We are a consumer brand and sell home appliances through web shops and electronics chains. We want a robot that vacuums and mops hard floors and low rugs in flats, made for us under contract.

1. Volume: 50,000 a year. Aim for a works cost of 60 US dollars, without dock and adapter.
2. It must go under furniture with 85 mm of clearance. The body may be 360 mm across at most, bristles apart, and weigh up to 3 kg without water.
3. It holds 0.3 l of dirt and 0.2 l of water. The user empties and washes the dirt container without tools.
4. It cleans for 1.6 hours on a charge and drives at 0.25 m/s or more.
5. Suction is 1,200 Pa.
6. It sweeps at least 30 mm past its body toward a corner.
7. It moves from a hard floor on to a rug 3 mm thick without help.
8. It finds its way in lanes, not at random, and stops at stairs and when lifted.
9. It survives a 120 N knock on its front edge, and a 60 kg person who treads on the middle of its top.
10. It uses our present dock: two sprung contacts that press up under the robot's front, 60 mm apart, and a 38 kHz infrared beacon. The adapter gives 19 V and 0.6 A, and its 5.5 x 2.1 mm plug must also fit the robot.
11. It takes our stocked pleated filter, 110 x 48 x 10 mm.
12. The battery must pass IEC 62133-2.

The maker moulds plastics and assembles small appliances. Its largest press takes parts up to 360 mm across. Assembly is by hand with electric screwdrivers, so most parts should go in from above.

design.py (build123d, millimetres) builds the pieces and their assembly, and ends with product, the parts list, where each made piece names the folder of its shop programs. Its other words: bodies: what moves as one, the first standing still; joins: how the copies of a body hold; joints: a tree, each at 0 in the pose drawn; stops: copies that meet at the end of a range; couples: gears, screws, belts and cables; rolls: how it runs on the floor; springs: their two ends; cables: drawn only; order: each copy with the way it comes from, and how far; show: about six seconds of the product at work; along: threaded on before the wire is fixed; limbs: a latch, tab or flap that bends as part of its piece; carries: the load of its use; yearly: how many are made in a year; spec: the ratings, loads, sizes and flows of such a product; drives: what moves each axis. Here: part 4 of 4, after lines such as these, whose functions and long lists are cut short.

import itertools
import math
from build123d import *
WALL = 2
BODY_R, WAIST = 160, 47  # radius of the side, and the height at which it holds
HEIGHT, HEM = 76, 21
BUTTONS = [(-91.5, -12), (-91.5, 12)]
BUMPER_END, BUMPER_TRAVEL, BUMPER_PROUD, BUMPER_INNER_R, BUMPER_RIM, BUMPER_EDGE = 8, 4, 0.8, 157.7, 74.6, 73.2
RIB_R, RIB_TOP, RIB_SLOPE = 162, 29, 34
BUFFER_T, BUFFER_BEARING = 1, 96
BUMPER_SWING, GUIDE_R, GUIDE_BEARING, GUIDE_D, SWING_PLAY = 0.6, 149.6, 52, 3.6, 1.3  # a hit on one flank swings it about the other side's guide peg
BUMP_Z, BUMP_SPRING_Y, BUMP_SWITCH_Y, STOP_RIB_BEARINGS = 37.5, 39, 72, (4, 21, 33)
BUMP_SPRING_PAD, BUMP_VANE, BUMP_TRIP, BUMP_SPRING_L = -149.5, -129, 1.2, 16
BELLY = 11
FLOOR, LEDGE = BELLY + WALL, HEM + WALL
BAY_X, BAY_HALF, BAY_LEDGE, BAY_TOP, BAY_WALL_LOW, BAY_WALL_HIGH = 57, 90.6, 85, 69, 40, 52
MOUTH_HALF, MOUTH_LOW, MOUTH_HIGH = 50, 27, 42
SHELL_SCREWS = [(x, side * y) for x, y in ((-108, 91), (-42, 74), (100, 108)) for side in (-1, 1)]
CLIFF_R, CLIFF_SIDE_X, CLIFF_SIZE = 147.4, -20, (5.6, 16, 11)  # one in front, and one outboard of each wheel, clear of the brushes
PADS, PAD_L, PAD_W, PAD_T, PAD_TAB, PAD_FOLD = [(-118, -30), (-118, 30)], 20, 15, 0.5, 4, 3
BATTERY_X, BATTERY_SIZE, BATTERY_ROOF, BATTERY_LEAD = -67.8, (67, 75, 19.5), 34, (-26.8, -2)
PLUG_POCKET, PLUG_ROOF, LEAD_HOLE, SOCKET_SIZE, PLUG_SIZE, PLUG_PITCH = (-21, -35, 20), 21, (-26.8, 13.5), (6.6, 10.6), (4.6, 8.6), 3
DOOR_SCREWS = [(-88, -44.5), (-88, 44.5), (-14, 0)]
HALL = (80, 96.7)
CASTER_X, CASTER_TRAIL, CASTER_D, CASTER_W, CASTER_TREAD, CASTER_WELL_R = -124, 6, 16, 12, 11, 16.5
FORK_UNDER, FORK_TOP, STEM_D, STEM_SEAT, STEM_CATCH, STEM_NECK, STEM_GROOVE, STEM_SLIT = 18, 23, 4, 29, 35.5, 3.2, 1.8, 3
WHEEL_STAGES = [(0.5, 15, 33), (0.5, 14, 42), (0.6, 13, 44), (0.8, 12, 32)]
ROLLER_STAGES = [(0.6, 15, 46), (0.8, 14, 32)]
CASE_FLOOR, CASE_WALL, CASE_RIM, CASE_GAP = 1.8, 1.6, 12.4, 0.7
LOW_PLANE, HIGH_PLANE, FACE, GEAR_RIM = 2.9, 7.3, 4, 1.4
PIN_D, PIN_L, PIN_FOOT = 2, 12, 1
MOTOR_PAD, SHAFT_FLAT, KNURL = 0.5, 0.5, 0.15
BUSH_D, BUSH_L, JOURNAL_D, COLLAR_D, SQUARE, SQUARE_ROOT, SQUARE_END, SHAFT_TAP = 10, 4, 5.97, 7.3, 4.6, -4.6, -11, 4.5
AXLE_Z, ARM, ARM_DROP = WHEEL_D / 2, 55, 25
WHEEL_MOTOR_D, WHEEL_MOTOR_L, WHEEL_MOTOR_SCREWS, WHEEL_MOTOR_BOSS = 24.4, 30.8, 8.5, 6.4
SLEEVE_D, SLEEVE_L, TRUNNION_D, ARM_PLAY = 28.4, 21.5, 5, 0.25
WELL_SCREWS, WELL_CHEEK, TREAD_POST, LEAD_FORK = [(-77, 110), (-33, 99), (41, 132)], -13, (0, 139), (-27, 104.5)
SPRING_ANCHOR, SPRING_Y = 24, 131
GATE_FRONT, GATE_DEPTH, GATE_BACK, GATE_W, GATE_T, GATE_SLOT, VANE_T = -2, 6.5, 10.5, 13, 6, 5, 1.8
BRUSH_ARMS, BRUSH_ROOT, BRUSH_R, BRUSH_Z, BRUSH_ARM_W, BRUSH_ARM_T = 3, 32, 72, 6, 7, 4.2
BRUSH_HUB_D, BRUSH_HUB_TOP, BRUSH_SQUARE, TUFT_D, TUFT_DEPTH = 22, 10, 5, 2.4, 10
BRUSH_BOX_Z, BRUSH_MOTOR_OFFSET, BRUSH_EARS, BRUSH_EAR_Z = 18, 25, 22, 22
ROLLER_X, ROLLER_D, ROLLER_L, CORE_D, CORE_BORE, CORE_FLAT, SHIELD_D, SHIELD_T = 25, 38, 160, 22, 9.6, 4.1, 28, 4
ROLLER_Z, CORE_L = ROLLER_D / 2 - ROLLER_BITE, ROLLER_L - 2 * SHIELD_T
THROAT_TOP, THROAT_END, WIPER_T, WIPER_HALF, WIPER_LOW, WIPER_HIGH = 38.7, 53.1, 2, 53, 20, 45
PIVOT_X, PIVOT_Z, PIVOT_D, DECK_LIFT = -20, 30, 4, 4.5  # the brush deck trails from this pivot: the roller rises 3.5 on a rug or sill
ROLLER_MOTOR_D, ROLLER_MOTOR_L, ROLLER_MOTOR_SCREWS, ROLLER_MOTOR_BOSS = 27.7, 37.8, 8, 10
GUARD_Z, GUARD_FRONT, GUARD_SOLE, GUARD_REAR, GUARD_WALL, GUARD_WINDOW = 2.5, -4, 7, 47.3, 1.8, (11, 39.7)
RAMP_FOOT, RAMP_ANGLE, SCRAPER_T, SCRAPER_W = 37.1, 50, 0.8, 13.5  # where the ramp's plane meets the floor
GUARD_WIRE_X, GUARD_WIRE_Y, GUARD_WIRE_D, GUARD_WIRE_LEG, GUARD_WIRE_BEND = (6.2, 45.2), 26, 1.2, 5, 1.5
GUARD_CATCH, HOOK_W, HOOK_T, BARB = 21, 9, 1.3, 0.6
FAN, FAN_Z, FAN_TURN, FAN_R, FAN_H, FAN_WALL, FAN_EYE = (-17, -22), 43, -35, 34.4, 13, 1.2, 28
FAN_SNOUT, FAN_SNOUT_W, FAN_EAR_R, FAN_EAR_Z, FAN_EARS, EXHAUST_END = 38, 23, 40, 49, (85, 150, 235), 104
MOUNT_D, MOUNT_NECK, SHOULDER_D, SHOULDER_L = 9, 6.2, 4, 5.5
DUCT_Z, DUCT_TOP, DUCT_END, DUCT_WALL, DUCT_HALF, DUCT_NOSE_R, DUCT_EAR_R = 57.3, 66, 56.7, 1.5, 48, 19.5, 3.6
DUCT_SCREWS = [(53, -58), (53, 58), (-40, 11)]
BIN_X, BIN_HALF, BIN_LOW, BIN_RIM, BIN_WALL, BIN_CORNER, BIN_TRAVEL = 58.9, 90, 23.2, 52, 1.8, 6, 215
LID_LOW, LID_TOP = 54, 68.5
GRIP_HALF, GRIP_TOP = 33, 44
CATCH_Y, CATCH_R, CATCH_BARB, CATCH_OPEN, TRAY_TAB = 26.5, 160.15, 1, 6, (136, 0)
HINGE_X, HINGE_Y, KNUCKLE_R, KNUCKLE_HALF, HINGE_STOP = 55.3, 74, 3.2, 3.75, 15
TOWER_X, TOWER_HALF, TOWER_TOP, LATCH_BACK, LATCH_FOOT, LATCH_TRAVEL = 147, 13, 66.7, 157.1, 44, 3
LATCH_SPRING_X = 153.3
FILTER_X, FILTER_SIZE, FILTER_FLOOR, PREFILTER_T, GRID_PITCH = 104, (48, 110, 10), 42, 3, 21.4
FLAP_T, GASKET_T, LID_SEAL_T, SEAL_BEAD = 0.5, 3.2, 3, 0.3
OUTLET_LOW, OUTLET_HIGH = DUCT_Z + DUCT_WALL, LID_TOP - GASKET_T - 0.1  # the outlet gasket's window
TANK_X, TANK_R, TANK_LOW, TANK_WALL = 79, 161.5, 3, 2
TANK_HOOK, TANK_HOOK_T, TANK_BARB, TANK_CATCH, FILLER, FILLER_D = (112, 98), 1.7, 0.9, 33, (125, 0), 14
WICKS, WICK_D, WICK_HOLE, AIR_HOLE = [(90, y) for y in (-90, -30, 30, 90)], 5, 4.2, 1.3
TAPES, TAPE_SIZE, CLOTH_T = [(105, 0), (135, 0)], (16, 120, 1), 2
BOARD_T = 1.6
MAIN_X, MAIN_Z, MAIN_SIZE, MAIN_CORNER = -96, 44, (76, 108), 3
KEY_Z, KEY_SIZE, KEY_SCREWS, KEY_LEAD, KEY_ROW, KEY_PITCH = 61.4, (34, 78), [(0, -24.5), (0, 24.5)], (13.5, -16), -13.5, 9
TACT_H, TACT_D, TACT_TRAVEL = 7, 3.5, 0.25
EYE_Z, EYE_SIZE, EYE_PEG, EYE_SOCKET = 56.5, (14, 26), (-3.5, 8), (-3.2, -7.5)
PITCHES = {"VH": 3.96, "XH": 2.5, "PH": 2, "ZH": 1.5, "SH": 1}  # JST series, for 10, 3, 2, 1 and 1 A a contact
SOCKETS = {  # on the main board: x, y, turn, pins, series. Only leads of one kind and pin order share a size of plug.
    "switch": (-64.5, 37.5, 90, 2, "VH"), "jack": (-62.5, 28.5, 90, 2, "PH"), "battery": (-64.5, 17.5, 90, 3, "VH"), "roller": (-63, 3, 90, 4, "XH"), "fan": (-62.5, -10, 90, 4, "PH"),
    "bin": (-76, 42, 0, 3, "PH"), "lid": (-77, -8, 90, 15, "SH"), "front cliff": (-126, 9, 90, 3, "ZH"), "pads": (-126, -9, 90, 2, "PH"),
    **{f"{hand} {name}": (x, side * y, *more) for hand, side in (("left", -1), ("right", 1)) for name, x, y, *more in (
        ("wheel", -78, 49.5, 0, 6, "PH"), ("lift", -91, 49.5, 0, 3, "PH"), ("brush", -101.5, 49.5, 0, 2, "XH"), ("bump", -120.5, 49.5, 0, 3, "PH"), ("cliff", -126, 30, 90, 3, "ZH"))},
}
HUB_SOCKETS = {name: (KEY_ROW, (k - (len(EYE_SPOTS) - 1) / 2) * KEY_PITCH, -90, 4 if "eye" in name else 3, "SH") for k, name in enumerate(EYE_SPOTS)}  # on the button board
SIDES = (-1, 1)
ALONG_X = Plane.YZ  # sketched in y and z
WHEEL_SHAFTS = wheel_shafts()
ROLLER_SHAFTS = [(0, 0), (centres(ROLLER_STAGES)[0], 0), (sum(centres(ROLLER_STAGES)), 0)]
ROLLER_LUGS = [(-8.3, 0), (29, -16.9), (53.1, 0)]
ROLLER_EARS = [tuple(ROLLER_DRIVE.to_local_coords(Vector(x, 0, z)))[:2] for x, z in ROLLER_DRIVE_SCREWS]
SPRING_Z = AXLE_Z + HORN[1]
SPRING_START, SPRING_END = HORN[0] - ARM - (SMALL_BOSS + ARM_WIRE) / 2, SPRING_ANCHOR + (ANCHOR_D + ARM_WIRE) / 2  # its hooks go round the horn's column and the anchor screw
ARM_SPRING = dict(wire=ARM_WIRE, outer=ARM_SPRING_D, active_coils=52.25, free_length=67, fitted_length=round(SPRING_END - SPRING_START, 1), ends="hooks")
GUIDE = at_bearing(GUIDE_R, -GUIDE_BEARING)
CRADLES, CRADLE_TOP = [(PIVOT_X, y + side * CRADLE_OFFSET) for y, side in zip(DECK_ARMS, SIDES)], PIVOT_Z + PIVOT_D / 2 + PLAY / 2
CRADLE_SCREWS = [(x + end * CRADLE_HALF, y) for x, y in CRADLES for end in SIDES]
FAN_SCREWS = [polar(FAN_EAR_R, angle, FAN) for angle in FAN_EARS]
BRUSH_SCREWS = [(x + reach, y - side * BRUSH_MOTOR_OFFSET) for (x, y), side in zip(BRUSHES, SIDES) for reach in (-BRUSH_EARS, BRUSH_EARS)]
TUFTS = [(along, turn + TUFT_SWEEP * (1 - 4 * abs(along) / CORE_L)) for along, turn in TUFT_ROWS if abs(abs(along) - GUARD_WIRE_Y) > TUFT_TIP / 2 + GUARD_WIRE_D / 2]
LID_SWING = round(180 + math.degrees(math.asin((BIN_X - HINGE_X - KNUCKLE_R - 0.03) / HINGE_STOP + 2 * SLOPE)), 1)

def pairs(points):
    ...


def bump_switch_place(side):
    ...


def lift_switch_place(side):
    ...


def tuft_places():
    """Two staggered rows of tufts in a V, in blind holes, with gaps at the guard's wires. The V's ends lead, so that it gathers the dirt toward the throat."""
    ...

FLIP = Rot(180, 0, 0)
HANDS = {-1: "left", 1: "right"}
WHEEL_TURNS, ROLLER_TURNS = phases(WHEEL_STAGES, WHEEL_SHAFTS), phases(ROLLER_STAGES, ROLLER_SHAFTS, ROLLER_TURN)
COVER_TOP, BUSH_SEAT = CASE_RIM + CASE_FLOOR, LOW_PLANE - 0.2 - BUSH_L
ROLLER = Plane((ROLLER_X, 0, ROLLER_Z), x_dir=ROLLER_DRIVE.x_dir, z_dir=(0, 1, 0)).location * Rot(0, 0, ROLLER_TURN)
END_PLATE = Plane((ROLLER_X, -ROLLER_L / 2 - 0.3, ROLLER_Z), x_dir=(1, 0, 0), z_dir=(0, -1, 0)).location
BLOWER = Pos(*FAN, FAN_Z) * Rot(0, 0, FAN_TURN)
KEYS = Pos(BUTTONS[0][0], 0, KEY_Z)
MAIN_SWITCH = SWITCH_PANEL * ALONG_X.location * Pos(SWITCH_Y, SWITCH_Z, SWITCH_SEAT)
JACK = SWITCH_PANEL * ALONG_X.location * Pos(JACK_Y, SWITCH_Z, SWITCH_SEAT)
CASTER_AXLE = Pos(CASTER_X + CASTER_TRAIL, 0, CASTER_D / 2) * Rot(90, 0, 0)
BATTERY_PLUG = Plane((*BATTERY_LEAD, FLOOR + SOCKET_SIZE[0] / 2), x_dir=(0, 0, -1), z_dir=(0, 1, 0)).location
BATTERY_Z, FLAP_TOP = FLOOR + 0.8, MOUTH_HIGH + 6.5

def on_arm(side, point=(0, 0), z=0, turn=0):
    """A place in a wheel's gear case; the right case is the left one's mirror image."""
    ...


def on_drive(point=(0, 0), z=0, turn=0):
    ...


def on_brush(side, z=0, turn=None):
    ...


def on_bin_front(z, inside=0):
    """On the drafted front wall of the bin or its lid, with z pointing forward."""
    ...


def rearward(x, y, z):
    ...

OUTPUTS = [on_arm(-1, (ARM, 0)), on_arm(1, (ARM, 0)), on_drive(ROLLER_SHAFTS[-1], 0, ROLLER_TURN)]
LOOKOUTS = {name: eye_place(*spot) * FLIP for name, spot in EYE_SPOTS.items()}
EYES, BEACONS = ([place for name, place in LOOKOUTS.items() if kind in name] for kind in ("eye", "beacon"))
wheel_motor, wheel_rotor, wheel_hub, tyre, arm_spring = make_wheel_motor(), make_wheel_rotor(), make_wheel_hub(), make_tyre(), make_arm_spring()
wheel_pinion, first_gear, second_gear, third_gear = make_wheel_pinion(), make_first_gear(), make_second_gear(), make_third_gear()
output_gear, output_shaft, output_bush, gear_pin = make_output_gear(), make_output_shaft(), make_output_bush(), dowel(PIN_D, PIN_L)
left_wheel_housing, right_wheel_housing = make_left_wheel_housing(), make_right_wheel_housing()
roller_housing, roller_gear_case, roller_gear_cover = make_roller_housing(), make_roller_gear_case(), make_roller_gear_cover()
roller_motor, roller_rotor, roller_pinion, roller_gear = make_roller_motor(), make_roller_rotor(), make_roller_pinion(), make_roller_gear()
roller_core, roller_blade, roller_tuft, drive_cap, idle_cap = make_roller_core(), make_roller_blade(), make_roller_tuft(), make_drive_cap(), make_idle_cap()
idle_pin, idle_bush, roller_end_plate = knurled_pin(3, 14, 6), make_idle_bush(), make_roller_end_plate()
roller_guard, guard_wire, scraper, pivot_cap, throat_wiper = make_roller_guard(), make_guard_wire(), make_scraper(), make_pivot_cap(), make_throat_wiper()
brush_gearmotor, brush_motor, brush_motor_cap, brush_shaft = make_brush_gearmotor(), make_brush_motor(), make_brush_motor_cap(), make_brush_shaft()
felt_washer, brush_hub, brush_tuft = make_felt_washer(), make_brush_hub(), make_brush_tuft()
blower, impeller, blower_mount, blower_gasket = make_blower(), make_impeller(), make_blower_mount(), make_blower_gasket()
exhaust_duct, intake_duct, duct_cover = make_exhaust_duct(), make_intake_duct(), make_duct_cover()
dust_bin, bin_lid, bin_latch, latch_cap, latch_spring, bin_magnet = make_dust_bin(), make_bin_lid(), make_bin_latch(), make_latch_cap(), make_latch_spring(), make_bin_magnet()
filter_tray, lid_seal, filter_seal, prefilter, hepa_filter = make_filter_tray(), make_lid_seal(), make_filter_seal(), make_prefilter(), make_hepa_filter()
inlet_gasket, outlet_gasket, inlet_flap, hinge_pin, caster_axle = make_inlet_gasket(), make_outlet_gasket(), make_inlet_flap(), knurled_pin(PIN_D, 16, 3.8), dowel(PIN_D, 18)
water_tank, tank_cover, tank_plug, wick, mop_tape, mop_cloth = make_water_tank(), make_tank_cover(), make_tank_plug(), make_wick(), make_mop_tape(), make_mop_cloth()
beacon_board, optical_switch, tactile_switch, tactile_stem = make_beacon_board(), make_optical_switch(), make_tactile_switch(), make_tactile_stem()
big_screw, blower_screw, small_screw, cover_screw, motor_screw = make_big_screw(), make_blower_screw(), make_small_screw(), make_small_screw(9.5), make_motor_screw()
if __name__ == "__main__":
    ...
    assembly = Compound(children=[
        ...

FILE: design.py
        *[on_arm(side, turn=WHEEL_TURNS[0]) * wheel_rotor for side in SIDES],  # Wheel rotor
        *[on_arm(side, (0, end * WHEEL_MOTOR_SCREWS), CASE_FLOOR + MOTOR_PAD) * motor_screw for side in SIDES for end in SIDES],  # Wheel motor screw
        *[on_arm(side, WHEEL_SHAFTS[0], 0, WHEEL_TURNS[0]) * wheel_pinion for side in SIDES],  # Wheel pinion
        *[on_arm(side, WHEEL_SHAFTS[1], 0, WHEEL_TURNS[1]) * first_gear for side in SIDES],  # First gear
        *[on_arm(side, WHEEL_SHAFTS[2], 0, WHEEL_TURNS[2]) * second_gear for side in SIDES],  # Second gear
        *[on_arm(side, WHEEL_SHAFTS[3], 0, WHEEL_TURNS[3]) * third_gear for side in SIDES],  # Third gear

        *[on_arm(side, shaft, PIN_FOOT) * gear_pin for side in SIDES for shaft in WHEEL_SHAFTS[1:-1]],  # Wheel gear pin
        *[place * output_gear for place in OUTPUTS],  # Output gear
        *[place * output_shaft for place in OUTPUTS],  # Output shaft
        *[place * Pos(0, 0, BUSH_SEAT) * output_bush for place in OUTPUTS],  # Output bush
        *[on_arm(side, (ARM, 0)) * wheel_hub for side in SIDES],  # Wheel hub
        *[on_arm(side, (ARM, 0)) * tyre for side in SIDES],  # Tyre
        *[on_arm(side, (ARM, 0), SQUARE_END - WALL) * FLIP * motor_screw for side in SIDES],  # Hub screw
        Pos(0, 0, 0) * left_wheel_housing,  # Left wheel housing-1
        Pos(0, 0, 0) * right_wheel_housing,  # Right wheel housing-1
        *[Pos(x, y, AXLE_Z + WALL) * big_screw for x, y in pairs(WELL_SCREWS)],  # Wheel housing screw
        *[Pos(SPRING_ANCHOR, side * SPRING_Y, SPRING_Z + 1.5) * big_screw for side in SIDES],  # Anchor screw
        *[rearward(SPRING_START, side * SPRING_Y, SPRING_Z) * arm_spring for side in SIDES],  # Arm spring
        *[lift_switch_place(side) * optical_switch for side in SIDES],  # Lift switch
        *[on_brush(side, BRUSH_BOX_Z) * brush_gearmotor for side in SIDES],  # Brush gearbox
        *[on_brush(side, BRUSH_BOX_Z) * Pos(BRUSH_MOTOR_OFFSET, 0, 12) * brush_motor for side in SIDES],  # Brush motor
        *[on_brush(side, BRUSH_BOX_Z) * Pos(BRUSH_MOTOR_OFFSET, 0, 29) * brush_motor_cap for side in SIDES],  # Brush motor cap
        *[on_brush(side, 0, 0) * brush_shaft for side in SIDES],  # Brush shaft
        *[Pos(x, y, BRUSH_EAR_Z + WALL) * big_screw for x, y in BRUSH_SCREWS],  # Brush gearbox screw
        *[on_brush(side, BRUSH_HUB_TOP, 0) * felt_washer for side in SIDES],  # Felt washer
        *[on_brush(side, 0, 0) * brush_hub for side in SIDES],  # Brush hub
        *[on_brush(side, 0, k * 360 / BRUSH_ARMS) * brush_tuft for side in SIDES for k in range(BRUSH_ARMS)],  # Brush tuft
        Pos(0, 0, 0) * roller_housing,  # Roller housing-1
        *[Pos(x, y, CRADLE_TOP) * pivot_cap for x, y in CRADLES],  # Pivot cap
        *[Pos(x, y, CRADLE_TOP + WALL) * big_screw for x, y in CRADLE_SCREWS],  # Roller housing screw
        Pos(THROAT_END, 0, 0) * ALONG_X.location * throat_wiper,  # Throat wiper-1
        on_drive() * roller_gear_case,  # Roller gear case-1
        *[on_drive(ear, CASE_FLOOR) * small_screw for ear in ROLLER_EARS],  # Roller drive screw
        on_drive() * roller_gear_cover,  # Roller gear cover-1
        *[on_drive(lug, COVER_TOP) * cover_screw for lug in ROLLER_LUGS],  # Roller cover screw
        on_drive() * roller_motor,  # Roller motor-1
        on_drive(turn=ROLLER_TURNS[0]) * roller_rotor,  # Roller rotor-1
        *[on_drive((0, end * ROLLER_MOTOR_SCREWS), CASE_FLOOR + MOTOR_PAD) * motor_screw for end in SIDES],  # Roller motor screw
        on_drive(ROLLER_SHAFTS[0], 0, ROLLER_TURNS[0]) * roller_pinion,  # Roller pinion-1
        on_drive(ROLLER_SHAFTS[1], 0, ROLLER_TURNS[1]) * roller_gear,  # Roller gear-1
        on_drive(ROLLER_SHAFTS[1], PIN_FOOT) * gear_pin,  # Roller gear pin-1
        ROLLER * roller_core,  # Roller core-1
        *[ROLLER * Rot(0, 0, turn) * roller_blade for turn in (0, 180)],  # Roller blade
        *[ROLLER * place * roller_tuft for place in tuft_places()],  # Roller tuft
        ROLLER * Pos(0, 0, CORE_L / 2) * drive_cap,  # Drive cap-1
        ROLLER * FLIP * Pos(0, 0, CORE_L / 2) * idle_cap,  # Idle cap-1
        ROLLER * FLIP * Pos(0, 0, CORE_L / 2 - 4) * idle_pin,  # Idle pin-1
        END_PLATE * idle_bush,  # Idle bush-1
        END_PLATE * roller_end_plate,  # Roller end plate-1
        Pos(0, 0, 0) * roller_guard,  # Roller guard-1
        *[Pos(0, side * GUARD_WIRE_Y, GUARD_Z + GUARD_WIRE_D / 2) * guard_wire for side in SIDES],  # Guard wire
        Pos(RAMP_FOOT, 0, 0) * Rot(0, -RAMP_ANGLE, 0) * scraper,  # Scraper-1
        BLOWER * blower,  # Blower-1
        BLOWER * impeller,  # Impeller-1
        *[Pos(x, y, FAN_EAR_Z - WALL) * blower_mount for x, y in FAN_SCREWS],  # Blower mount
        *[Pos(x, y, FAN_EAR_Z - WALL + SHOULDER_L) * blower_screw for x, y in FAN_SCREWS],  # Blower screw
        BLOWER * Pos(0, 0, FAN_H) * blower_gasket,  # Blower gasket-1
        BLOWER * ALONG_X.location * Pos(FAN_SNOUT_W / 2 - FAN_R, FAN_H / 2, FAN_SNOUT - 5) * exhaust_duct,  # Exhaust duct-1
        Pos(0, 0, 0) * intake_duct,  # Intake duct-1
        Pos(0, 0, 0) * duct_cover,  # Duct cover-1
        *[Pos(x, y, DUCT_Z + DUCT_WALL) * big_screw for x, y in DUCT_SCREWS],  # Duct screw
        Pos(0, 0, 0) * dust_bin,  # Dust bin-1
        Pos(0, 0, 0) * bin_lid,  # Bin lid-1
        *[Pos(HINGE_X, side * (HINGE_Y + 8), BIN_RIM) * Rot(side * 90, 0, 0) * hinge_pin for side in SIDES],  # Hinge pin
        Pos(0, 0, 0) * bin_latch,  # Bin latch-1
        Pos(0, 0, 0) * latch_cap,  # Latch cap-1
        Pos(LATCH_SPRING_X, 0, BIN_LOW + BIN_WALL) * latch_spring,  # Latch spring-1
        Pos(HALL[0], BIN_HALF - 2.15, BIN_LOW + BIN_WALL + 3) * Rot(90, 0, 0) * bin_magnet,  # Bin magnet-1
        Pos(0, 0, 0) * filter_tray,  # Filter tray-1
        Pos(0, 0, BIN_RIM) * lid_seal,  # Lid seal-1
        Pos(FILTER_X, 0, BIN_RIM) * filter_seal,  # Filter seal-1
        Pos(FILTER_X, 0, FILTER_FLOOR) * prefilter,  # Prefilter-1
        Pos(FILTER_X, 0, FILTER_FLOOR + PREFILTER_T) * hepa_filter,  # HEPA filter-1
        on_bin_front((MOUTH_LOW + MOUTH_HIGH) / 2) * inlet_gasket,  # Inlet gasket-1
        on_bin_front((OUTLET_LOW + OUTLET_HIGH) / 2) * outlet_gasket,  # Outlet gasket-1
        on_bin_front(FLAP_TOP, BIN_WALL + FLAP_T) * inlet_flap,  # Inlet flap-1
        Pos(0, 0, 0) * water_tank,  # Water tank-1
        Pos(0, 0, 0) * tank_cover,  # Tank cover-1
        Pos(*FILLER, HEM) * tank_plug,  # Tank plug-1
        *[Pos(x, y, CLOTH_T) * wick for x, y in WICKS],  # Wick
        *[Pos(x, y, CLOTH_T) * mop_tape for x, y in TAPES],  # Mop tape
        Pos(0, 0, 0) * mop_cloth,  # Mop cloth-1
    ])


# The product

UP, DOWN, FRONT, REAR, LEFT, RIGHT = [0, 0, 1], [0, 0, -1], [-1, 0, 0], [1, 0, 0], [0, -1, 0], [0, 1, 0]
BLACK, GREY, WHITE, ORANGE = "#141518 plastic", "#5b5f66 plastic", "#e8e6dc plastic", "#d9691e plastic"
SMOKED, BLUE, TEAL, YELLOW = "#2b3038 plastic", "#5470b4 plastic", "#1590a6 plastic", "#e6dc14 plastic"


def copies(name, count, first=1):
    return [f"{name}-{k}" for k in range(first, first + count)]


def one_side(name, count, side):
    """The copies of a piece that the left and the right side have count of."""
    return copies(name, count, 1 + SIDES.index(side) * count)


def point(place, x=0, y=0, z=0):
    return [round(v, 3) for v in (place * Pos(x, y, z)).position]


def way(place, x=0, y=0, z=1):
    return [round(v, 5) for v in (place * Pos(x, y, z)).position - place.position]


def made(material, finish, *names, **more):
    return {name: {"folder": name.lower().replace(" ", "_"), "material": material, "finish": finish, **more} for name in names}


def bought(kind, *names, **more):
    return {name: {"bought": kind, **more} for name in names}


def tapped(spacing):
    return [{"male": False, "d": 2.5, "pitch": 0.45, "from": [0, end * spacing, 0], "to": [0, end * spacing, -3]} for end in SIDES]


def hinge(name, on, place, **more):
    return {"name": name, "type": "hinge", "on": on, "moves": name, "at": point(place), "axis": way(place), **more}


def slide(name, on, at, axis, travel, **more):
    return {"name": name, "type": "slide", "on": on, "moves": name, "at": list(at), "axis": axis, "range": [0, travel], **more}


def train(shafts, gears, stages):
    """The couples from the output back to the motor."""
    return [{"follows": shafts[k], "drive": shafts[k + 1], "ratio": -wheel / pinion, "between": gears[k:k + 2]} for k, (_, pinion, wheel) in reversed(list(enumerate(stages)))]


def put(names, source=UP, travel=30, **more):
    return {"put": [names] if isinstance(names, str) else names, "from": source, "travel": travel, **more}


def group(name, first, *steps):
    return {"group": name, "steps": [{"put": [first] if isinstance(first, str) else first}, *steps]}


WHEEL_MOTOR = "brushed DC motor 370 with Hall encoder and D-shaft, 12 V, 5800 rpm"
ROLLER_DRIVE_MOTOR = "brushed DC motor RS-385 with D-shaft, 12 V, 9500 rpm"
BRUSH_DRIVE = "side brush gear motor 45:1, 12 V, 150 rpm"
FAN_UNIT = "brushless fan motor with centrifugal blower, 14.4 V 18 W, 16000 rpm"
BATTERY_CONNECTOR = "Micro-Fit 3.0 wire-to-wire {}, 3-pole, latching, 7 A"
TACTILE = "tactile switch 6 x 6 x 7, surface mount, 1.6 N"
ROCKER = "rectangular rocker switch 21 x 15, cut-out 19.2 x 13, 1-pole, 10 A"

PIECES = {
    **made("ABS", BLACK, "Chassis", "Upper shell", "Vent panel", "Switch panel", "Bumper", "Left retainer", "Right retainer", "Battery door", "Left wheel housing", "Right wheel housing"),
    **made("ABS", BLACK, "Roller housing", "Pivot cap", "Intake duct", "Duct cover", "Exhaust duct", "Latch cap"),
    **made("ABS", GREY, "Wheel hub", "Roller guard", "Roller core", "Filter tray"),
    **made("ABS", SMOKED, "Dust bin", "Bin lid"),
    **made("ABS", BLUE, "Water tank", "Tank cover"),
    **made("ABS", YELLOW, "Trim arc"),
    **made("PC", "#0b0c10 plastic", "Button"),
    **made("PC", "#060608 plastic", "Infrared window"),
    **made("PC-ABS", BLACK, "Left gear case", "Right gear case", "Left gear cover", "Right gear cover", "Roller gear case", "Roller gear cover"),  # packed with a grease that is safe on plastics
    **made("acetal (POM)", WHITE, "First gear", "Third gear", "Roller gear"),
    **made("PA6", "#d8cfae plastic", "Wheel pinion", "Second gear", "Output gear", "Roller pinion"),
    **made("acetal (POM)", BLACK, "Caster fork"),
    **made("ABS", ORANGE, "Drive cap", "Idle cap"),
    **made("acetal (POM)", ORANGE, "Roller end plate", "Bin latch"),
    **made("PA6", WHITE, "Caster roller"),
    **made("PP", TEAL, "Brush hub"),
    **made("TPE", "black rubber", "Tyre"),
    **made("rubber EPDM", "black rubber", "Buffer strip", "Blower mount", "Scraper", "Inlet flap"),
    **made("silicone", "#1590a6 rubber", "Roller blade", "Tank plug"),
    **made("foam", "black foam", "Battery cushion", "Blower gasket", "Inlet gasket", "Outlet gasket", "Lid seal", "Filter seal", "Prefilter"),  # the seals are closed-cell, the prefilter is open-cell
    **made("felt", "grey felt", "Felt washer", "Throat wiper", "Wick"),
    **made("fabric", "grey fabric", "Mop cloth", "Mop tape"),  # microfibre, drawn as the floor flattens its pile, and hook tape
    **made("spring steel", "zinc steel", "Arm spring", "Bumper spring"),
    **made("stainless steel 304", "stainless steel", "Output shaft", "Guard wire", "Latch spring"),
    **made("cold-heading steel C10C", "zinc steel", "Caster stem"),
    **made("steel DC01", "nickel", "Charging pad", set=True),
    **made("FR4", "blue", "Main board", "Button board", "Obstacle board", "Beacon board"),
    **bought("tempered glass disc 286 x 3 with two holes, painted black on the back", "Top plate", finish="#0b0c10 paint", material="glass"),
    **bought(WHEEL_MOTOR, "Wheel motor", finish="zinc steel", grams=56, threads=tapped(WHEEL_MOTOR_SCREWS)),
    **bought(WHEEL_MOTOR, "Wheel rotor", finish="steel", grams=2.5),
    **bought(ROLLER_DRIVE_MOTOR, "Roller motor", finish="zinc steel", grams=74, threads=tapped(ROLLER_MOTOR_SCREWS)),
    **bought(ROLLER_DRIVE_MOTOR, "Roller rotor", finish="steel", grams=1.5),
    **bought(BRUSH_DRIVE, "Brush gearbox", finish=BLACK, grams=14),
    **bought(BRUSH_DRIVE, "Brush motor", finish="zinc steel", grams=36),
    **bought(BRUSH_DRIVE, "Brush motor cap", finish="#d8c84a plastic", grams=3),
    **bought(BRUSH_DRIVE, "Brush shaft", finish=WHITE, grams=2),
    **bought(FAN_UNIT, "Blower", finish=BLACK, grams=78),
    **bought(FAN_UNIT, "Impeller", finish=WHITE, grams=22),
    **bought("lithium-ion pack 4S1P 18650, 14.4 V, 3000 mAh, with protection board and thermistor", "Battery", finish="#2f6fc0 plastic", grams=206),
    **bought(BATTERY_CONNECTOR.format("socket"), "Battery socket", finish=BLACK, material="PA6", grams=1),
    **bought(BATTERY_CONNECTOR.format("plug"), "Battery plug", finish=BLACK, material="PA6", grams=0.6),
    **bought("infrared cliff sensor, reflective, 3.3 V", "Cliff sensor", finish=BLACK, grams=1.5),
    **bought("Hall sensor module 3.3 V", "Bin sensor", finish=BLACK, grams=1),
    **bought("slotted optical sensor, 5 mm slot, 3.3 V, with three leads", "Bump switch", "Lift switch", finish=BLACK, grams=1.2),
    **bought(TACTILE, "Tactile switch", finish=BLACK, grams=0.25),
    **bought(TACTILE, "Tactile stem", finish=BLACK, grams=0.05),
    **bought(ROCKER, "Main switch", finish=BLACK, grams=3.5),
    **bought(ROCKER, "Main rocker", finish="#b02020 plastic", grams=1),
    **bought("JACK 5.5x2.1", "Charging socket"),
    **bought("ISO4035 M8x1", "Socket nut"),
    **bought("pleated HEPA filter 110 x 48 x 10, H11", "HEPA filter", finish="white paper", material="card", grams=12),
    **bought("nylon bristle tuft 2.4 x 50", "Brush tuft", finish="#4a4c50 plastic", material="PA6", grams=0.25, flexible=True),
    **bought("nylon bristle tuft 2.4 x 13 with anchor wire", "Roller tuft", finish="#2c2c30 plastic", material="PA6", grams=0.05, flexible=True),
    **bought("sintered bronze bush 6 x 10 x 4", "Output bush", finish="bronze", material="sintered bronze", grams=1.4),
    **bought("sintered bronze bush 3 x 6 x 6", "Idle bush", finish="bronze", material="sintered bronze", grams=0.9),
    **bought("MAGNET 6x3", "Bin magnet"),
    **bought("ISO2338 2x12", "Wheel gear pin", "Roller gear pin"),
    **bought("knurled pin 2 x 16, stainless", "Hinge pin", finish="stainless steel", material="stainless steel 303", grams=0.4),
    **bought("ISO2338 2x18", "Caster axle", finish="stainless steel", material="stainless steel 303"),
    **bought("knurled pin 3 x 14, stainless, hardened and ground", "Idle pin", finish="stainless steel", material="stainless steel 420", grams=0.8),
    **bought("ISO7045 M2.5x5", "Wheel motor screw", "Roller motor screw", "Hub screw"),  # with a locking patch on the thread
    **bought("TAPPING 2.9x9.5", "Shell screw", "Main board screw", "Door screw", "Wheel housing screw", "Anchor screw", "Brush gearbox screw", "Roller housing screw", "Duct screw"),
    **bought("shoulder tapping screw 2.9 x 13, shoulder 4 x 5.5, head 8", "Blower screw", finish="zinc steel", material="steel", grams=1.3,
             threads=[{"male": True, "d": 2.9, "pitch": -1.1, "from": [0, 0, -SHOULDER_L], "to": [0, 0, -13]}]),
    **bought("TAPPING 2.2x6.5", "Button board screw", "Obstacle board screw", "Beacon board screw", "Panel screw", "Retainer screw", "Roller drive screw"),
    **bought("TAPPING 2.2x9.5", "Wheel cover screw", "Roller cover screw"),
}

ROLLER_TUFTS, ROLLER_BLADES = copies("Roller tuft", len(TUFTS)), copies("Roller blade", 2)
BODIES = {
    "frame": ["Chassis-1"],
    "bumper": ["Bumper-1", "Infrared window-1", "Buffer strip-1", "Left retainer-1", "Right retainer-1", *copies("Retainer screw", 6), *copies("Bumper spring", 2)],
    "caster swivel": ["Caster fork-1", "Caster stem-1", "Caster axle-1"],
    "caster roller": ["Caster roller-1"],
    "brush deck": ["Roller housing-1", "Throat wiper-1", "Roller gear case-1", "Roller gear cover-1", "Roller motor-1", "Output bush-3", "Roller gear pin-1", "Roller end plate-1", "Idle bush-1",
                   "Roller guard-1", "Scraper-1", *copies("Guard wire", 2), *copies("Roller drive screw", 2), *copies("Roller cover screw", 3), *copies("Roller motor screw", 2)],
    "roller": ["Output gear-3", "Output shaft-3", "Roller core-1", "Drive cap-1", "Idle cap-1", "Idle pin-1", *ROLLER_BLADES, *ROLLER_TUFTS],
    "roller gear": ["Roller gear-1"],
    "roller rotor": ["Roller rotor-1", "Roller pinion-1"],
    "fan": ["Impeller-1"],
    "main switch": ["Main rocker-1"],
    "bin": ["Dust bin-1", "Latch cap-1", "Latch spring-1", "Bin magnet-1", "Filter tray-1", "Lid seal-1", "Filter seal-1", "Prefilter-1", "HEPA filter-1", "Inlet gasket-1", "Inlet flap-1", *copies("Hinge pin", 2)],
    "bin lid": ["Bin lid-1", "Outlet gasket-1"],
    "bin latch": ["Bin latch-1"],
}
SWING_SHIFT = round(GUIDE[1] * math.sin(math.radians(BUMPER_SWING)), 2)  # the bumper's middle goes back so far while one guide peg stays at its stop
CATCHES = {f"{hand} catch": CATCH_OPEN for hand in HANDS.values()}
JOINTS = [
    {"name": "bumper", "type": "turn-slide", "on": "frame", "moves": "bumper", "at": [round(GUIDE[0], 2), 0, BUMP_Z], "axis": REAR, "about": UP,
     "range": {"slide": [0, BUMPER_TRAVEL], "turn": [-BUMPER_SWING, BUMPER_SWING]}, "after": {"bumper.slide": SWING_SHIFT}},
    hinge("caster swivel", "frame", Pos(CASTER_X, 0, FORK_TOP)),
    hinge("caster roller", "caster swivel", CASTER_AXLE),
    hinge("brush deck", "frame", Pos(PIVOT_X, 0, PIVOT_Z), axis=LEFT, range=[0, DECK_LIFT], holds_by="load"),  # a rug or sill lifts it; its weight presses the bristles on the floor
    hinge("roller", "brush deck", ROLLER, axis=LEFT),  # it turns as the wheels do, and sweeps rearward over the scraper and up the ramp
    hinge("roller gear", "brush deck", on_drive(ROLLER_SHAFTS[1], HIGH_PLANE), axis=LEFT),
    hinge("roller rotor", "brush deck", on_drive(), axis=LEFT),
    hinge("fan", "frame", BLOWER),
    hinge("main switch", "frame", MAIN_SWITCH * Pos(0, 1) * Pos(0, -1, 1) * Rot(-90, 0, 0), range=[0, 20], holds_by=["Main switch-1", "Main rocker-1"]),
    slide("bin", "frame", (BIN_X, 0, BIN_LOW), REAR, BIN_TRAVEL, comes_out=True, after={"bin latch": LATCH_TRAVEL}),
    hinge("bin lid", "bin", Pos(HINGE_X, 0, BIN_RIM) * Rot(90, 0, 0), range=[0, LID_SWING], holds_by=["Bin lid-1", "Dust bin-1"], after={"bin latch": LATCH_TRAVEL, "bin": BIN_TRAVEL, **CATCHES}),
    slide("bin latch", "bin", (LATCH_BACK, 0, BIN_RIM), DOWN, LATCH_TRAVEL),
]
JOINS = [
    *[[name, "Upper shell-1", "glue"] for name in ("Top plate-1", "Trim arc-1")],  # by elastic tape, whose thickness is left out
    ["Vent panel-1", "Upper shell-1", "weld"],  # all welds are ultrasonic; their energy directors are left out
    ["Main switch-1", "Switch panel-1", "snap"],
    *[[name, "Bumper-1", "glue"] for name in ("Infrared window-1", "Buffer strip-1")],
    *[[name, "Bumper-1", "press"] for name in copies("Bumper spring", 2)],  # the end coil grips its peg
    *[[name, "Chassis-1", "glue"] for name in (*copies("Cliff sensor", 3), "Bin sensor-1")],
    *[[name, "Chassis-1", "stake"] for name in copies("Charging pad", 2)],  # their tabs are folded over
    ["Battery cushion-1", "Battery-1", "glue"],
    ["Battery socket-1", "Battery door-1", "rests"],
    ["Battery plug-1", "Battery socket-1", "snap"],
    ["Caster stem-1", "Caster fork-1", "press"],  # on a straight knurl
    ["Caster stem-1", "Chassis-1", "snap"],
    ["Caster axle-1", "Caster fork-1", "snap"],
    *[[f"Output gear-{n}", f"Output shaft-{n}", "press"] for n in (1, 2, 3)],  # on a straight knurl
    ["Throat wiper-1", "Roller housing-1", "glue"],
    ["Output bush-3", "Roller gear case-1", "press"],
    ["Roller pinion-1", "Roller rotor-1", "press"],
    *[[name, "Roller core-1", "glue"] for name in ("Drive cap-1", "Idle cap-1")],
    *[[name, "Roller core-1", "press"] for name in ROLLER_TUFTS],  # each is stapled: its anchor wire bites into the hole's wall
    ["Idle pin-1", "Idle cap-1", "press"],
    ["Idle bush-1", "Roller end plate-1", "press"],
    ["Roller guard-1", "Roller housing-1", "snap"],  # four ramped barbs; a pull of about 20 N on one side frees it
    *[[name, "Roller guard-1", "glue"] for name in (*copies("Guard wire", 2), "Scraper-1")],
    ["Blower gasket-1", "Blower-1", "glue"],
    ["Exhaust duct-1", "Blower-1", "glue"],
    ["Duct cover-1", "Intake duct-1", "weld"],
    ["Latch cap-1", "Dust bin-1", "weld"],
    *[[name, "Dust bin-1", "press"] for name in copies("Hinge pin", 2)],
    *[[name, "Dust bin-1", "glue"] for name in ("Bin magnet-1", "Inlet gasket-1", "Inlet flap-1")],
    ["Outlet gasket-1", "Bin lid-1", "glue"],
    *[[name, "Filter tray-1", "glue"] for name in ("Lid seal-1", "Filter seal-1")],
    ["Prefilter-1", "Filter tray-1", "rests"],
    ["HEPA filter-1", "Prefilter-1", "rests"],
    ["Tank cover-1", "Water tank-1", "weld"],
    ["Tank cover-1", "Chassis-1", "snap"],  # two ramped barbs keep it on when a sill tips the robot on to the mop; a pull of about 20 N on one side frees it
    ["Tank plug-1", "Tank cover-1", "snap"],
    *[[name, "Water tank-1", "press"] for name in copies("Wick", len(WICKS))],
    *[[name, other, kind] for name in copies("Mop tape", len(TAPES)) for other, kind in (("Water tank-1", "glue"), ("Mop cloth-1", "sew"))],  # the cloth clings by hook and loop, and peels off
]
COUPLES = train(["roller rotor", "roller gear", "roller"], ["Roller pinion-1", "Roller gear-1", "Output gear-3"], ROLLER_STAGES)
STOPS = [
    {"joint": "bumper.slide", "at": 0, "between": ["Right retainer-1", "Chassis-1"]},
    {"joint": "bumper.slide", "at": BUMPER_TRAVEL, "between": ["Bumper-1", "Chassis-1"]},
    {"joint": "brush deck", "at": 0, "between": ["Roller housing-1", "Chassis-1"]},
    {"joint": "brush deck", "at": DECK_LIFT, "between": ["Roller housing-1", "Intake duct-1"]},
    {"joint": "bin", "at": 0, "between": ["Dust bin-1", "Chassis-1"]},
    {"joint": "bin latch", "at": 0, "between": ["Bin latch-1", "Latch cap-1"]},
    {"joint": "bin latch", "at": LATCH_TRAVEL, "between": ["Bin latch-1", "Dust bin-1"]},
    {"joint": "bin lid", "at": LID_SWING, "between": ["Bin lid-1", "Dust bin-1"]},
]
SPRINGS = [{"copy": "Latch spring-1", "from": ["bin", [LATCH_SPRING_X, 0, BIN_LOW + BIN_WALL]], "to": ["bin latch", [LATCH_SPRING_X, 0, LATCH_FOOT]]}]
DRIVES = [
    {"joint": "roller", "by": ["Roller motor-1", "Roller rotor-1"], "rated": 0.045, "peak": 0.25, "speed": 1150 * 6},
    {"joint": "fan", "by": ["Blower-1", "Impeller-1"], "rated": 0.009, "peak": 0.02, "speed": 16000 * 6},
]
LIMBS = [{"name": "inlet flap", "of": "Inlet flap-1", "box": [[-60, -25, -1], [60, MOUTH_HIGH - FLAP_TOP, 1]], "at": point(on_bin_front(MOUTH_HIGH, BIN_WALL + FLAP_T / 2)), "axis": LEFT, "range": [0, 60]}]
SIDE_STEPS, BRUSH_STEPS = [], []

for n, (side, hand) in enumerate(HANDS.items(), 1):
    case, cover, housing = (f"{hand.title()} {part}-1" for part in ("gear case", "gear cover", "wheel housing"))
    arm, outward, inward = f"{hand} arm", [0, side, 0], [0, -side, 0]
    shafts = [f"{hand} {part}" for part in ("wheel rotor", "first gear", "second gear", "third gear", "wheel")]
    gears = [f"{part}-{n}" for part in ("Wheel pinion", "First gear", "Second gear", "Third gear", "Output gear")]
    pins, cover_screws, motor_screws = one_side("Wheel gear pin", 3, side), one_side("Wheel cover screw", 3, side), one_side("Wheel motor screw", 2, side)
    motor, rotor, bush, axle, hub, tread = (f"{part}-{n}" for part in ("Wheel motor", "Wheel rotor", "Output bush", "Output shaft", "Wheel hub", "Tyre"))
    tufts, brush_unit = one_side("Brush tuft", BRUSH_ARMS, side), [f"Brush {part}-{n}" for part in ("gearbox", "motor", "motor cap", "shaft")]
    BODIES |= {arm: [case, cover, motor, bush, *pins, *cover_screws, *motor_screws], shafts[0]: [rotor, gears[0]], shafts[4]: [gears[4], axle, hub, tread, f"Hub screw-{n}"]}
    BODIES |= {shaft: [gear] for shaft, gear in zip(shafts[1:4], gears[1:4])}
    BODIES |= {f"{hand} brush": [f"Brush shaft-{n}", f"Brush hub-{n}", f"Felt washer-{n}", *tufts], f"{hand} button": [f"Button-{n}", f"Tactile stem-{n}"]}
    JOINTS += [
        hinge(arm, "frame", on_arm(side, z=-SLEEVE_L / 2), axis=RIGHT, range=[0, ARM_DROP], holds_by="load", lifted=True),  # the robot's weight holds it up against its spring
        *[hinge(shaft, arm, on_arm(side, place), axis=LEFT) for shaft, place in zip(shafts, WHEEL_SHAFTS)],
        hinge(f"{hand} brush", "frame", on_brush(side, BELLY), axis=[0, 0, side]),
        slide(f"{hand} button", "frame", (*BUTTONS[n - 1], KEY_Z + BOARD_T + TACT_H / 2), DOWN, TACT_TRAVEL, holds_by=[f"Tactile switch-{n}", f"Tactile stem-{n}"]),
    ]
    JOINS += [
        [bush, case, "press"],
        [gears[0], rotor, "press"],
        [tread, hub, "overmould"],
        [f"Brush hub-{n}", f"Brush shaft-{n}", "snap"],
        *[[f"Brush hub-{n}", name, "overmould"] for name in tufts],
        [f"Button-{n}", f"Tactile stem-{n}", "rests"],
        [f"Tactile switch-{n}", "Button board-1", "solder"],
        [f"Bump switch-{n}", "Chassis-1", "glue"],
        [f"Lift switch-{n}", housing, "glue"],
    ]
    COUPLES += train(shafts, gears, WHEEL_STAGES)
    STOPS += [{"joint": arm, "at": at, "between": [case, housing]} for at in (0, ARM_DROP)]
    catch = Rot(0, 0, side * math.degrees(math.asin(CATCH_Y / CATCH_R))) * Pos(CATCH_R + HOOK_T / 2, 0, LID_LOW)
    LIMBS += [{"name": f"{hand} catch", "of": "Bin lid-1", "box": [[TOWER_X, side * CATCH_Y - HOOK_W / 2 - 0.5, GRIP_TOP - 4], [RIB_R, side * CATCH_Y + HOOK_W / 2 + 0.5, LID_LOW - 0.1]],
               "at": point(catch), "axis": way(catch, *LEFT), "range": [0, CATCH_OPEN]}]
    SPRINGS += [
        {"copy": f"Arm spring-{n}", "from": [arm, [SPRING_START, side * SPRING_Y, SPRING_Z]], "to": ["frame", [SPRING_START + ARM_SPRING["fitted_length"], side * SPRING_Y, SPRING_Z]]},
        {"copy": f"Bumper spring-{n}", "from": ["bumper", [BUMP_SPRING_PAD, side * BUMP_SPRING_Y, BUMP_Z]], "to": ["frame", [BUMP_SPRING_PAD + BUMP_SPRING_L, side * BUMP_SPRING_Y, BUMP_Z]]},
    ]
    DRIVES += [
        {"joint": shafts[4], "by": [motor, rotor], "rated": 0.1, "peak": 0.38, "speed": 82 * 6},  # the peak is set by the bridge's current limit
        {"joint": f"{hand} brush", "by": [f"Brush gearbox-{n}", f"Brush shaft-{n}"], "rated": 0.03, "peak": 0.12, "speed": 150 * 6},
    ]
    SIDE_STEPS += [
        group(f"{hand} wheel", hub, put(tread, inward)),
        group(f"{hand} axle", axle, put(gears[4], outward)),
        group(f"{hand} wheel module", case, put([bush, *pins], outward), put([motor, rotor], inward, 50), put(motor_screws, outward), put(gears[0], outward), put([gears[1], gears[3]], outward),
              put(gears[2], outward), put(f"@{hand} axle", outward), put(cover, outward), put(cover_screws, outward), put(f"@{hand} wheel", inward), put(f"Hub screw-{n}", inward)),
        put(brush_unit, UP, 70),
        put(one_side("Brush gearbox screw", 2, side), UP, 50),
        put(f"@{hand} wheel module", UP, 80),
        put(housing, UP, 50),
        put([*one_side("Wheel housing screw", 3, side), f"Anchor screw-{n}"], UP, 45),
        put(f"Lift switch-{n}"),
        put(f"Arm spring-{n}"),
    ]
    BRUSH_STEPS += [
        group(f"{hand} brush", f"Brush hub-{n}", *[put(name, way(on_brush(side, 0, k * 360 / BRUSH_ARMS), 1, 0, 0), 15) for k, name in enumerate(tufts)]),
        put(f"Felt washer-{n}", DOWN),
        put(f"@{hand} brush", DOWN),
    ]

ORDER = [
    {"put": ["Chassis-1"]},
    put(copies("Charging pad", 2), DOWN, 15),
    group("caster roller", "Caster roller-1", put("Caster axle-1", LEFT)),
    group("caster", "Caster fork-1", put("Caster stem-1", DOWN, 40), put("@caster roller", DOWN)),
    put("@caster", DOWN, 40),
    put([*copies("Cliff sensor", 3), "Bin sensor-1"], UP, 60),
    put(copies("Bump switch", 2), UP, 40),
    group("roller shaft", "Output shaft-3", put("Output gear-3", RIGHT)),
    group("roller drive", "Roller gear case-1", put(["Output bush-3", "Roller gear pin-1"], RIGHT), put(["Roller motor-1", "Roller rotor-1"], LEFT), put(copies("Roller motor screw", 2), RIGHT),
          put("Roller pinion-1", RIGHT), put("Roller gear-1", RIGHT), put("@roller shaft", RIGHT), put("Roller gear cover-1", RIGHT), put(copies("Roller cover screw", 3), RIGHT)),
    group("roller housing", "Roller housing-1", put("Throat wiper-1", REAR), put("@roller drive", RIGHT, 50), put(copies("Roller drive screw", 2), RIGHT)),
    put("@roller housing", UP, 70),
    put(copies("Pivot cap", 2), UP, 60),
    put(copies("Roller housing screw", 4), UP, 60),
    *SIDE_STEPS,
    group("blower", ["Blower-1", "Impeller-1"], *[put(f"Blower mount-{k}", way(Rot(0, 0, angle), 1, 0, 0), 12) for k, angle in enumerate(FAN_EARS, 1)],
          put("Blower gasket-1"), put("Exhaust duct-1", way(BLOWER, 1, 0, 0))),
    put("@blower", UP, 60),
    put(copies("Blower screw", 3), UP, 40),
    group("duct", "Intake duct-1", put("Duct cover-1")),
    put("@duct"),
    put(copies("Duct screw", 3)),
    put("Main board-1", UP, 40),
    put(copies("Main board screw", 4), UP, 40),
    group("bin lid", "Bin lid-1", put("Outlet gasket-1", FRONT)),
    group("filter", "Filter tray-1", put("Prefilter-1"), put(["Lid seal-1", "Filter seal-1"]), put("HEPA filter-1")),
    group("bin", "Dust bin-1", put("Bin magnet-1", UP, 35), put("Inlet flap-1", UP, 35), put("Inlet gasket-1", FRONT), put("Latch spring-1", UP, 45), put("Bin latch-1", UP, 35), put("Latch cap-1"),
          put("@filter"), put("@bin lid"), put("Hinge pin-1", LEFT), put("Hinge pin-2", RIGHT)),
    put("@bin", REAR, BODY_R - HINGE_X + 30),
    put("Switch panel-1", UP, 55),
    put(copies("Panel screw", 2), UP, 45),
    put("Charging socket-1", way(JACK), 35),
    put("Socket nut-1", way(JACK * FLIP), 15),
    put(["Main switch-1", "Main rocker-1"], way(JACK), 35),
    group("button board", "Button board-1", put([*copies("Tactile switch", 2), *copies("Tactile stem", 2)]), put(copies("Button", 2))),
    group("lid", "Upper shell-1", put("Vent panel-1", DOWN, 55), put("@button board", DOWN, 60), put(copies("Button board screw", 2), DOWN, 50),
          put([*copies("Obstacle board", len(EYES)), *copies("Beacon board", len(BEACONS))], DOWN, 40),
          put([*copies("Obstacle board screw", len(EYES)), *copies("Beacon board screw", len(BEACONS))], DOWN, 40), put("Trim arc-1"), put("Top plate-1")),
    put("@lid", UP, 70),
    put(copies("Shell screw", len(SHELL_SCREWS)), DOWN, 70),
    group("bumper", "Bumper-1", put("Infrared window-1", FRONT, 60), put("Buffer strip-1", FRONT, 60), put(copies("Bumper spring", 2), REAR)),
    put("@bumper", FRONT, 180),
    put(["Left retainer-1", "Right retainer-1"], DOWN),
    put(copies("Retainer screw", 6), DOWN),
    group("battery", "Battery-1", put("Battery cushion-1")),
    group("battery plugs", "Battery socket-1", put("Battery plug-1", LEFT, 15)),  # mated outside, on the harness's service loop
    put("@battery", DOWN, 40),
    put("@battery plugs", DOWN, 20),
    put("Battery door-1", DOWN),
    put(copies("Door screw", len(DOOR_SCREWS)), DOWN),
    group("end plate", "Roller end plate-1", put("Idle bush-1", RIGHT, 15)),
    group("roller", "Roller core-1", *[put(name, way(ROLLER * place), 8) for name, place in zip(ROLLER_TUFTS, tuft_places())], put(ROLLER_BLADES, LEFT, ROLLER_L),
          put("Drive cap-1", RIGHT), put("Idle cap-1", LEFT), put("Idle pin-1", LEFT), put("@end plate", LEFT)),
    {"put": ["@roller"], "path": [[0, -8.5, 0], [0, 0, -45]]},
    group("guard", "Roller guard-1", put(copies("Guard wire", 2), DOWN, 15), put("Scraper-1")),
    put("@guard", DOWN),
    *BRUSH_STEPS,
    group("tank", "Water tank-1", put(copies("Wick", len(WICKS))), put("Tank cover-1"), put("Tank plug-1"), put(copies("Mop tape", len(TAPES)), DOWN), put("Mop cloth-1", DOWN)),
    put("@tank", DOWN, 40),
]

def wire(d, colour, corners, start="frame"):
    """Straight runs, with bends of a little over three diameters."""
    path = [Vector(*corner) for corner in corners]
    runs = [(far - near).normalized() for near, far in zip(path, path[1:])]
    marks = [(path[0], runs[0])]
    for corner, before, after in zip(path[1:], runs, runs[1:]):
        reach = 3.3 * d * math.tan(math.radians(before.get_angle(after)) / 2)
        marks += [(corner - before * reach, before), (corner + after * reach, after)]
    through = [["frame" if k else start, [round(v, 2) for v in at], [round(v, 3) for v in run]] for k, (at, run) in enumerate([*marks, (path[-1], runs[-1])])]
    return {"d": d, "finish": f"{colour} plastic", "through": through}


def row(place, first, last, count, *steps):
    """The first corners of wires that leave a row of terminals, first to last, by steps in the place's axes."""
    terminals = [Vector(first) + (Vector(last) - Vector(first)) * k / (count - 1) for k in range(count)]
    return [[Vector(point(place, *sum(map(Vector, steps[:n]), terminal))) for n in range(len(steps) + 1)] for terminal in terminals]


def plugged(board_place, socket, level, step):
    x, y, turn, pins, series = socket
    half = (pins - 1) / 2 * PITCHES[series]
    return row(board_place * Pos(x, y) * Rot(0, 0, turn), (-half, 0, level), (half, 0, level), pins, step)


def on_main(name, height):
    """Wires that rise from a socket of the main board to a height."""
    return plugged(Pos(0, 0, MAIN_Z + BOARD_T), SOCKETS[name], 1, (0, 0, height - MAIN_Z - BOARD_T - 1))


def loom(d, paths, *corners, to, start="frame"):
    """Wires side by side from one row of terminals to another, pin 1 to pin 1. Where the rows lie opposite ways round, the longest run has a half twist."""
    count, centre = len(paths), lambda ends: (ends[0][-1] + ends[-1][-1]) / 2
    spread = lambda at, across: [at + across.normalized() * (d + 0.15) * (k - (count - 1) / 2) for k in range(count)]
    middle, rows = [centre(paths), *map(Vector, corners), centre(to)], [[path[-1] for path in paths]]
    for before, corner, after in zip(middle, middle[1:], middle[2:]):
        across = (after - before).cross(Vector(UP))
        rows.append(spread(corner, across * math.copysign(1, across.dot(rows[-1][-1] - rows[-1][0]))))
    across = (middle[-1] - middle[-2]).cross(Vector(UP))
    if across.dot(rows[-1][-1] - rows[-1][0]) * across.dot(to[-1][-1] - to[0][-1]) < 0:
        n, run = max(enumerate(far - near for near, far in zip(middle, middle[1:])), key=lambda leg: leg[1].length)
        across = run.cross(rows[n][-1] - rows[n][0]).cross(run)
        twist = [spread(middle[n] + run * part, across.rotate(Axis((0, 0, 0), run), -180 * part)) for part in (1 / 3, 2 / 3)]
        rows[n + 1:] = twist + [later[::-1] for later in rows[n + 1:]]
    colours = itertools.cycle(("red", "black", "yellow", "white", "blue", "green"))
    return [wire(d, colour, [*path[:-1], *spots, *end[::-1]], start) for colour, path, spots, end in zip(colours, paths, zip(*rows), to)]


def gate_leads(place):
    return row(place * Pos(GATE_BACK, 0, GATE_T / 2), (0, -1.1, 0), (0, 1.1, 0), 3, (5.7, 0, 0))


AWG22, AWG24, AWG26, AWG28 = 1.5, 1.3, 1.1, 0.9  # wires over their insulation
LID_RUN, LOOP_Z = EYE_Z + 10, BATTERY_ROOF + 5.5
EYE_RUNS = {
    "eye 1": [(-93, -95), (-93, -68), (-117, -42)], "eye 2": [(-124, -45), (-122, -25)], "beacon 1": [(-128, -17)], "eye 3": [], "beacon 2": [(-131, 8)], "eye 4": [(-130, 40), (-127, 16)],
    "eye 5": [(-93, 96), (-93, 70), (-125, 45), (-122, 25)], "eye 6": [(-68, 124), (-72, 108), (-84, 96), (-84, 66), (-117, 42)],
}

# Rails. Battery: 14.4 V, 1.8 A running and 6.1 A peak, through a 7 A plug pair, 10 A sockets, a 5 A time-lag fuse and the main switch, which cuts every drive, on the dock too.
# Logic: 3.3 V, 0.5 A, from the step-down converter. Charge: 19 V from the pads or the socket to a stand-alone charger chip, which gives 0.6 A up to 16.8 V on the cells' side of
# the switch and so wakes a flat pack. The battery's third wire is its thermistor.
# Wheel motors: one DRV8871 each, limited to 0.53 A, on six wires with the Hall encoder. Brush motors: one MOSFET each, on two wires;
# the right one's red wire goes to its minus tag, so that the two like motors turn opposite ways and both brushes rake inward.
# Roller motor: a MOSFET, a 2 W shunt and a 1.1 A resettable fuse; its 3.3 A peak is shared by two wires and two 3 A contacts a pole.
# Fan: battery rail, speed command and tacho on four wires. Bump and lift switches and bin sensor: 3.3 V and an input each, on three wires; either key or a lifted wheel stops all motors.
# Cliff sensors: a pulsed lamp and an analogue input each, on three wires. Obstacle sensors: steady 3.3 V, a pulsed lamp and an analogue input each, on four wires.
# Dock beacon receivers: 3.3 V and an input each, on three wires. Obstacle sensors and receivers plug into the button board, and one 15-way flat lead joins that to the main board;
# its loop lets the lid stand on edge at the chassis's front while it is plugged in. Each lead ends in a keyed plug. The plugs and the ties are left out
CABLES = [
    *[wire(AWG22, colour, [(BATTERY_X + BATTERY_SIZE[0] / 2 - 1, -28 - 1.7 * k, FLOOR + 5), (x, -28 - 1.7 * k, FLOOR + SOCKET_SIZE[0] / 2), point(BATTERY_PLUG, 0, BATTERY_LEAD[0] - x, -16.5)])
      for k, colour in enumerate(("red", "black", "yellow")) for x in [BATTERY_LEAD[0] + (k - 1) * PLUG_PITCH]],
    *loom(AWG22, row(BATTERY_PLUG, (0, PLUG_PITCH, 5.5), (0, -PLUG_PITCH, 5.5), 3, (0, 0, LEAD_HOLE[1] - BATTERY_LEAD[1] - 5.5), (-22, 0, 0)),
          (-38, 19, LOOP_Z), (-90, 15, LOOP_Z), (-90, 33, LOOP_Z), (-49, 31, LOOP_Z), (-49, 22, 63), to=on_main("battery", 63)),  # the service loop lies on the bay's roof
    *loom(AWG22, row(MAIN_SWITCH, (0, 0, -19), (7, 0, -19), 2, (0, 0, -9)), (38, 101, 60), (-30, 52, 63), to=on_main("switch", 63)),
    *loom(AWG26, row(JACK, (-1.5, 0, -13), (1.5, 0, -13), 2, (0, 0, -9)), (45, 98, 53), (18, 91, 56), (-30, 44, 59), to=on_main("jack", 59)),
    *loom(AWG28, row(Pos(*HALL, LEDGE + 12), (0, 1.1, 0), (0, -1.1, 0), 3, (0, 0, 8)), (60, 96, 46), (46, 94, 50), (18, 84, 54), (-32, 37, 56), (-54, 45, 57), to=on_main("bin", 57)),
    *loom(AWG24, [path for end in SIDES for path in row(on_drive((-end * ROLLER_MOTOR_D / 3, 0), -ROLLER_MOTOR_L - 4), (0, 0.7, 0), (0, -0.7, 0), 2, (0, 0, -6))],
          (-14, 35, 47), (-37, 27, 52), (-50, 14, 59), to=on_main("roller", 59), start="brush deck"),
    *loom(AWG26, row(Pos(*FAN, LOOP_Z), (-12.8, -2, 0), (-12.8, 2, 0), 4, (-25, 0, 0)), (-55, -20, 55), to=on_main("fan", 55)),
    *loom(AWG28, row(Pos(-CLIFF_R, 4, LEDGE + CLIFF_SIZE[2]), (1.1, 0, 0), (-1.1, 0, 0), 3, (0, 0, 7)), (-135.8, 16.5, 41), (-135.8, 16.5, 58), to=on_main("front cliff", 58)),
    *[wire(AWG26, colour, [(x + PAD_L / 2 - 1.5, y, FLOOR + PAD_T), (x + PAD_L / 2 - 1.5, y, 40.5), (-135.6, 2 * k - 18, 40.5), (-135.6, 2 * k - 18, 58), *end[::-1]])
      for k, ((x, y), colour, end) in enumerate(zip(PADS, ("red", "black"), on_main("pads", 58)))],
    *loom(AWG28, plugged(KEYS, (*KEY_LEAD, 90, *SOCKETS["lid"][3:]), BOARD_T + 1.5, (0, -20, 0)), (-58, KEY_LEAD[1], 58.3), (-122, KEY_LEAD[1], 58.3), (-122, KEY_LEAD[1], 52), (-100, KEY_LEAD[1], 52),
          to=on_main("lid", 52.5)),
]
for name, place in LOOKOUTS.items():
    pins = HUB_SOCKETS[name][3]
    CABLES += loom(AWG28, plugged(place, (*EYE_SOCKET, 90, pins, "PH"), -1, (0, 0, EYE_Z + 1 - LID_RUN)), *[(x, y, LID_RUN) for x, y in EYE_RUNS[name]],
                   to=plugged(KEYS, HUB_SOCKETS[name], BOARD_T + 1.5, (0, -8, 0)))
for side, hand in HANDS.items():
    fork_x = LEAD_FORK[0]
    CABLES += [
        *loom(AWG26, row(on_arm(side, (9.4, 4.5), -WHEEL_MOTOR_L - 4.9), (-1.6, 0, 1.6), (1.6, 0, -1.6), 6, (0, -side * 23, 0)), (-70, side * 64, 59), to=on_main(f"{hand} wheel", 59), start=f"{hand} arm"),
        *loom(AWG28, gate_leads(lift_switch_place(side)), (fork_x, side * 107, 62), (fork_x, side * 96, 62), (-58, side * 86, 61), to=on_main(f"{hand} lift", 61)),
        *loom(AWG26, row(on_brush(side, BRUSH_BOX_Z) * Pos(BRUSH_MOTOR_OFFSET, 0, 34), (side * 10, 0, 0), (-side * 10, 0, 0), 2, (0, 0, 7)), (-98, side * 66, 59), to=on_main(f"{hand} brush", 59)),
        *loom(AWG28, gate_leads(bump_switch_place(side)), (-112, side * 63, 57), to=on_main(f"{hand} bump", 57)),
        *loom(AWG28, row(Pos(CLIFF_SIDE_X + 6, side * CLIFF_R, LEDGE + CLIFF_SIZE[2]), (-1.1, 0, 0), (1.1, 0, 0), 3, (0, 0, 31.5)), (-14, side * 137, 65.5), (fork_x, side * 129, 65.5),
              (fork_x, side * 97, 65.5), (-55, side * 91, 63), (-100, side * 62, 62), (-117, side * 42, 60), to=on_main(f"{hand} cliff", 59)),
    ]

product = {
    "name": "Robot vacuum cleaner and mop",
    "yearly": 50000,
    "pieces": PIECES,
    "bodies": BODIES,
    "joins": JOINS,
    "joints": JOINTS,
    "stops": STOPS,
    "couples": COUPLES,
    "springs": SPRINGS,
    "drives": DRIVES,
    "limbs": LIMBS,
    "rolls": {"along": FRONT, "wheels": [["left wheel", "Tyre-1"], ["right wheel", "Tyre-2"], ["caster roller", "Caster roller-1"]]},
    "carries": [{"on": ["Water tank-1"], "newtons": 2}, {"on": ["Dust bin-1"], "newtons": 1.5}],  # 0.2 l of water, and 0.3 l of dirt
    "cables": CABLES,
    "order": ORDER,
    "show": [
        {"move": {"left button": TACT_TRAVEL}, "seconds": 0.3},
        {"move": {"left button": 0}, "light": True, "seconds": 0.3},
        {"move": {"roll": 150, "brush deck": DECK_LIFT, "left brush": 540, "right brush": 540, "roller": 1800, "fan": 3600}, "seconds": 1.1, "steady": True},
        {"move": {"roll": 300, "brush deck": 0, "left brush": 1080, "right brush": 1080, "roller": 3600, "fan": 7200}, "seconds": 1.1, "steady": True},
        {"move": {"roll": 302, "bumper.slide": SWING_SHIFT, "bumper.turn": BUMPER_SWING, "left brush": 1140, "right brush": 1140, "roller": 3800, "fan": 7600}, "seconds": 0.2, "steady": True},
        {"move": {"roll": 304, "bumper.slide": BUMPER_TRAVEL, "bumper.turn": 0, "left brush": 1200, "right brush": 1200, "roller": 4000, "fan": 8000}, "seconds": 0.2, "steady": True},
        {"move": {"roll": 200, "bumper.slide": 0, "caster swivel": 180, "left brush": 1800, "right brush": 1800, "roller": 6120, "fan": 12240}, "seconds": 1.2, "steady": True},
        {"move": {"bin latch": LATCH_TRAVEL}, "seconds": 0.3},
        {"move": {"bin": BIN_TRAVEL}, "seconds": 0.8},
        {"move": CATCHES, "seconds": 0.2},
        {"move": {"bin lid": LID_SWING}, "seconds": 0.6},
    ],
    "spec": {"size": [RIB_R + BUFFER_T + TANK_R, 2 * (RIB_R + BUFFER_T), HEIGHT], "grams": 2650, "volts": 14.4, "watts": 25, "run_hours": 1.6,
             "loads": [{"on": "Bumper-1", "newtons": 120, "way": REAR, "at": [-RIB_R, 0, (HEM + RIB_TOP) / 2]}],  # a wall, met at full speed
             "flows": [{"of": "air", "bar": 0.012, "in": [BAY_X - 5, 0, (MOUTH_LOW + MOUTH_HIGH) / 2], "out": point(BLOWER, EXHAUST_END - 3, FAN_SNOUT_W / 2 - FAN_R, FAN_H / 2), "open": {"inlet flap": 60}}]},
}
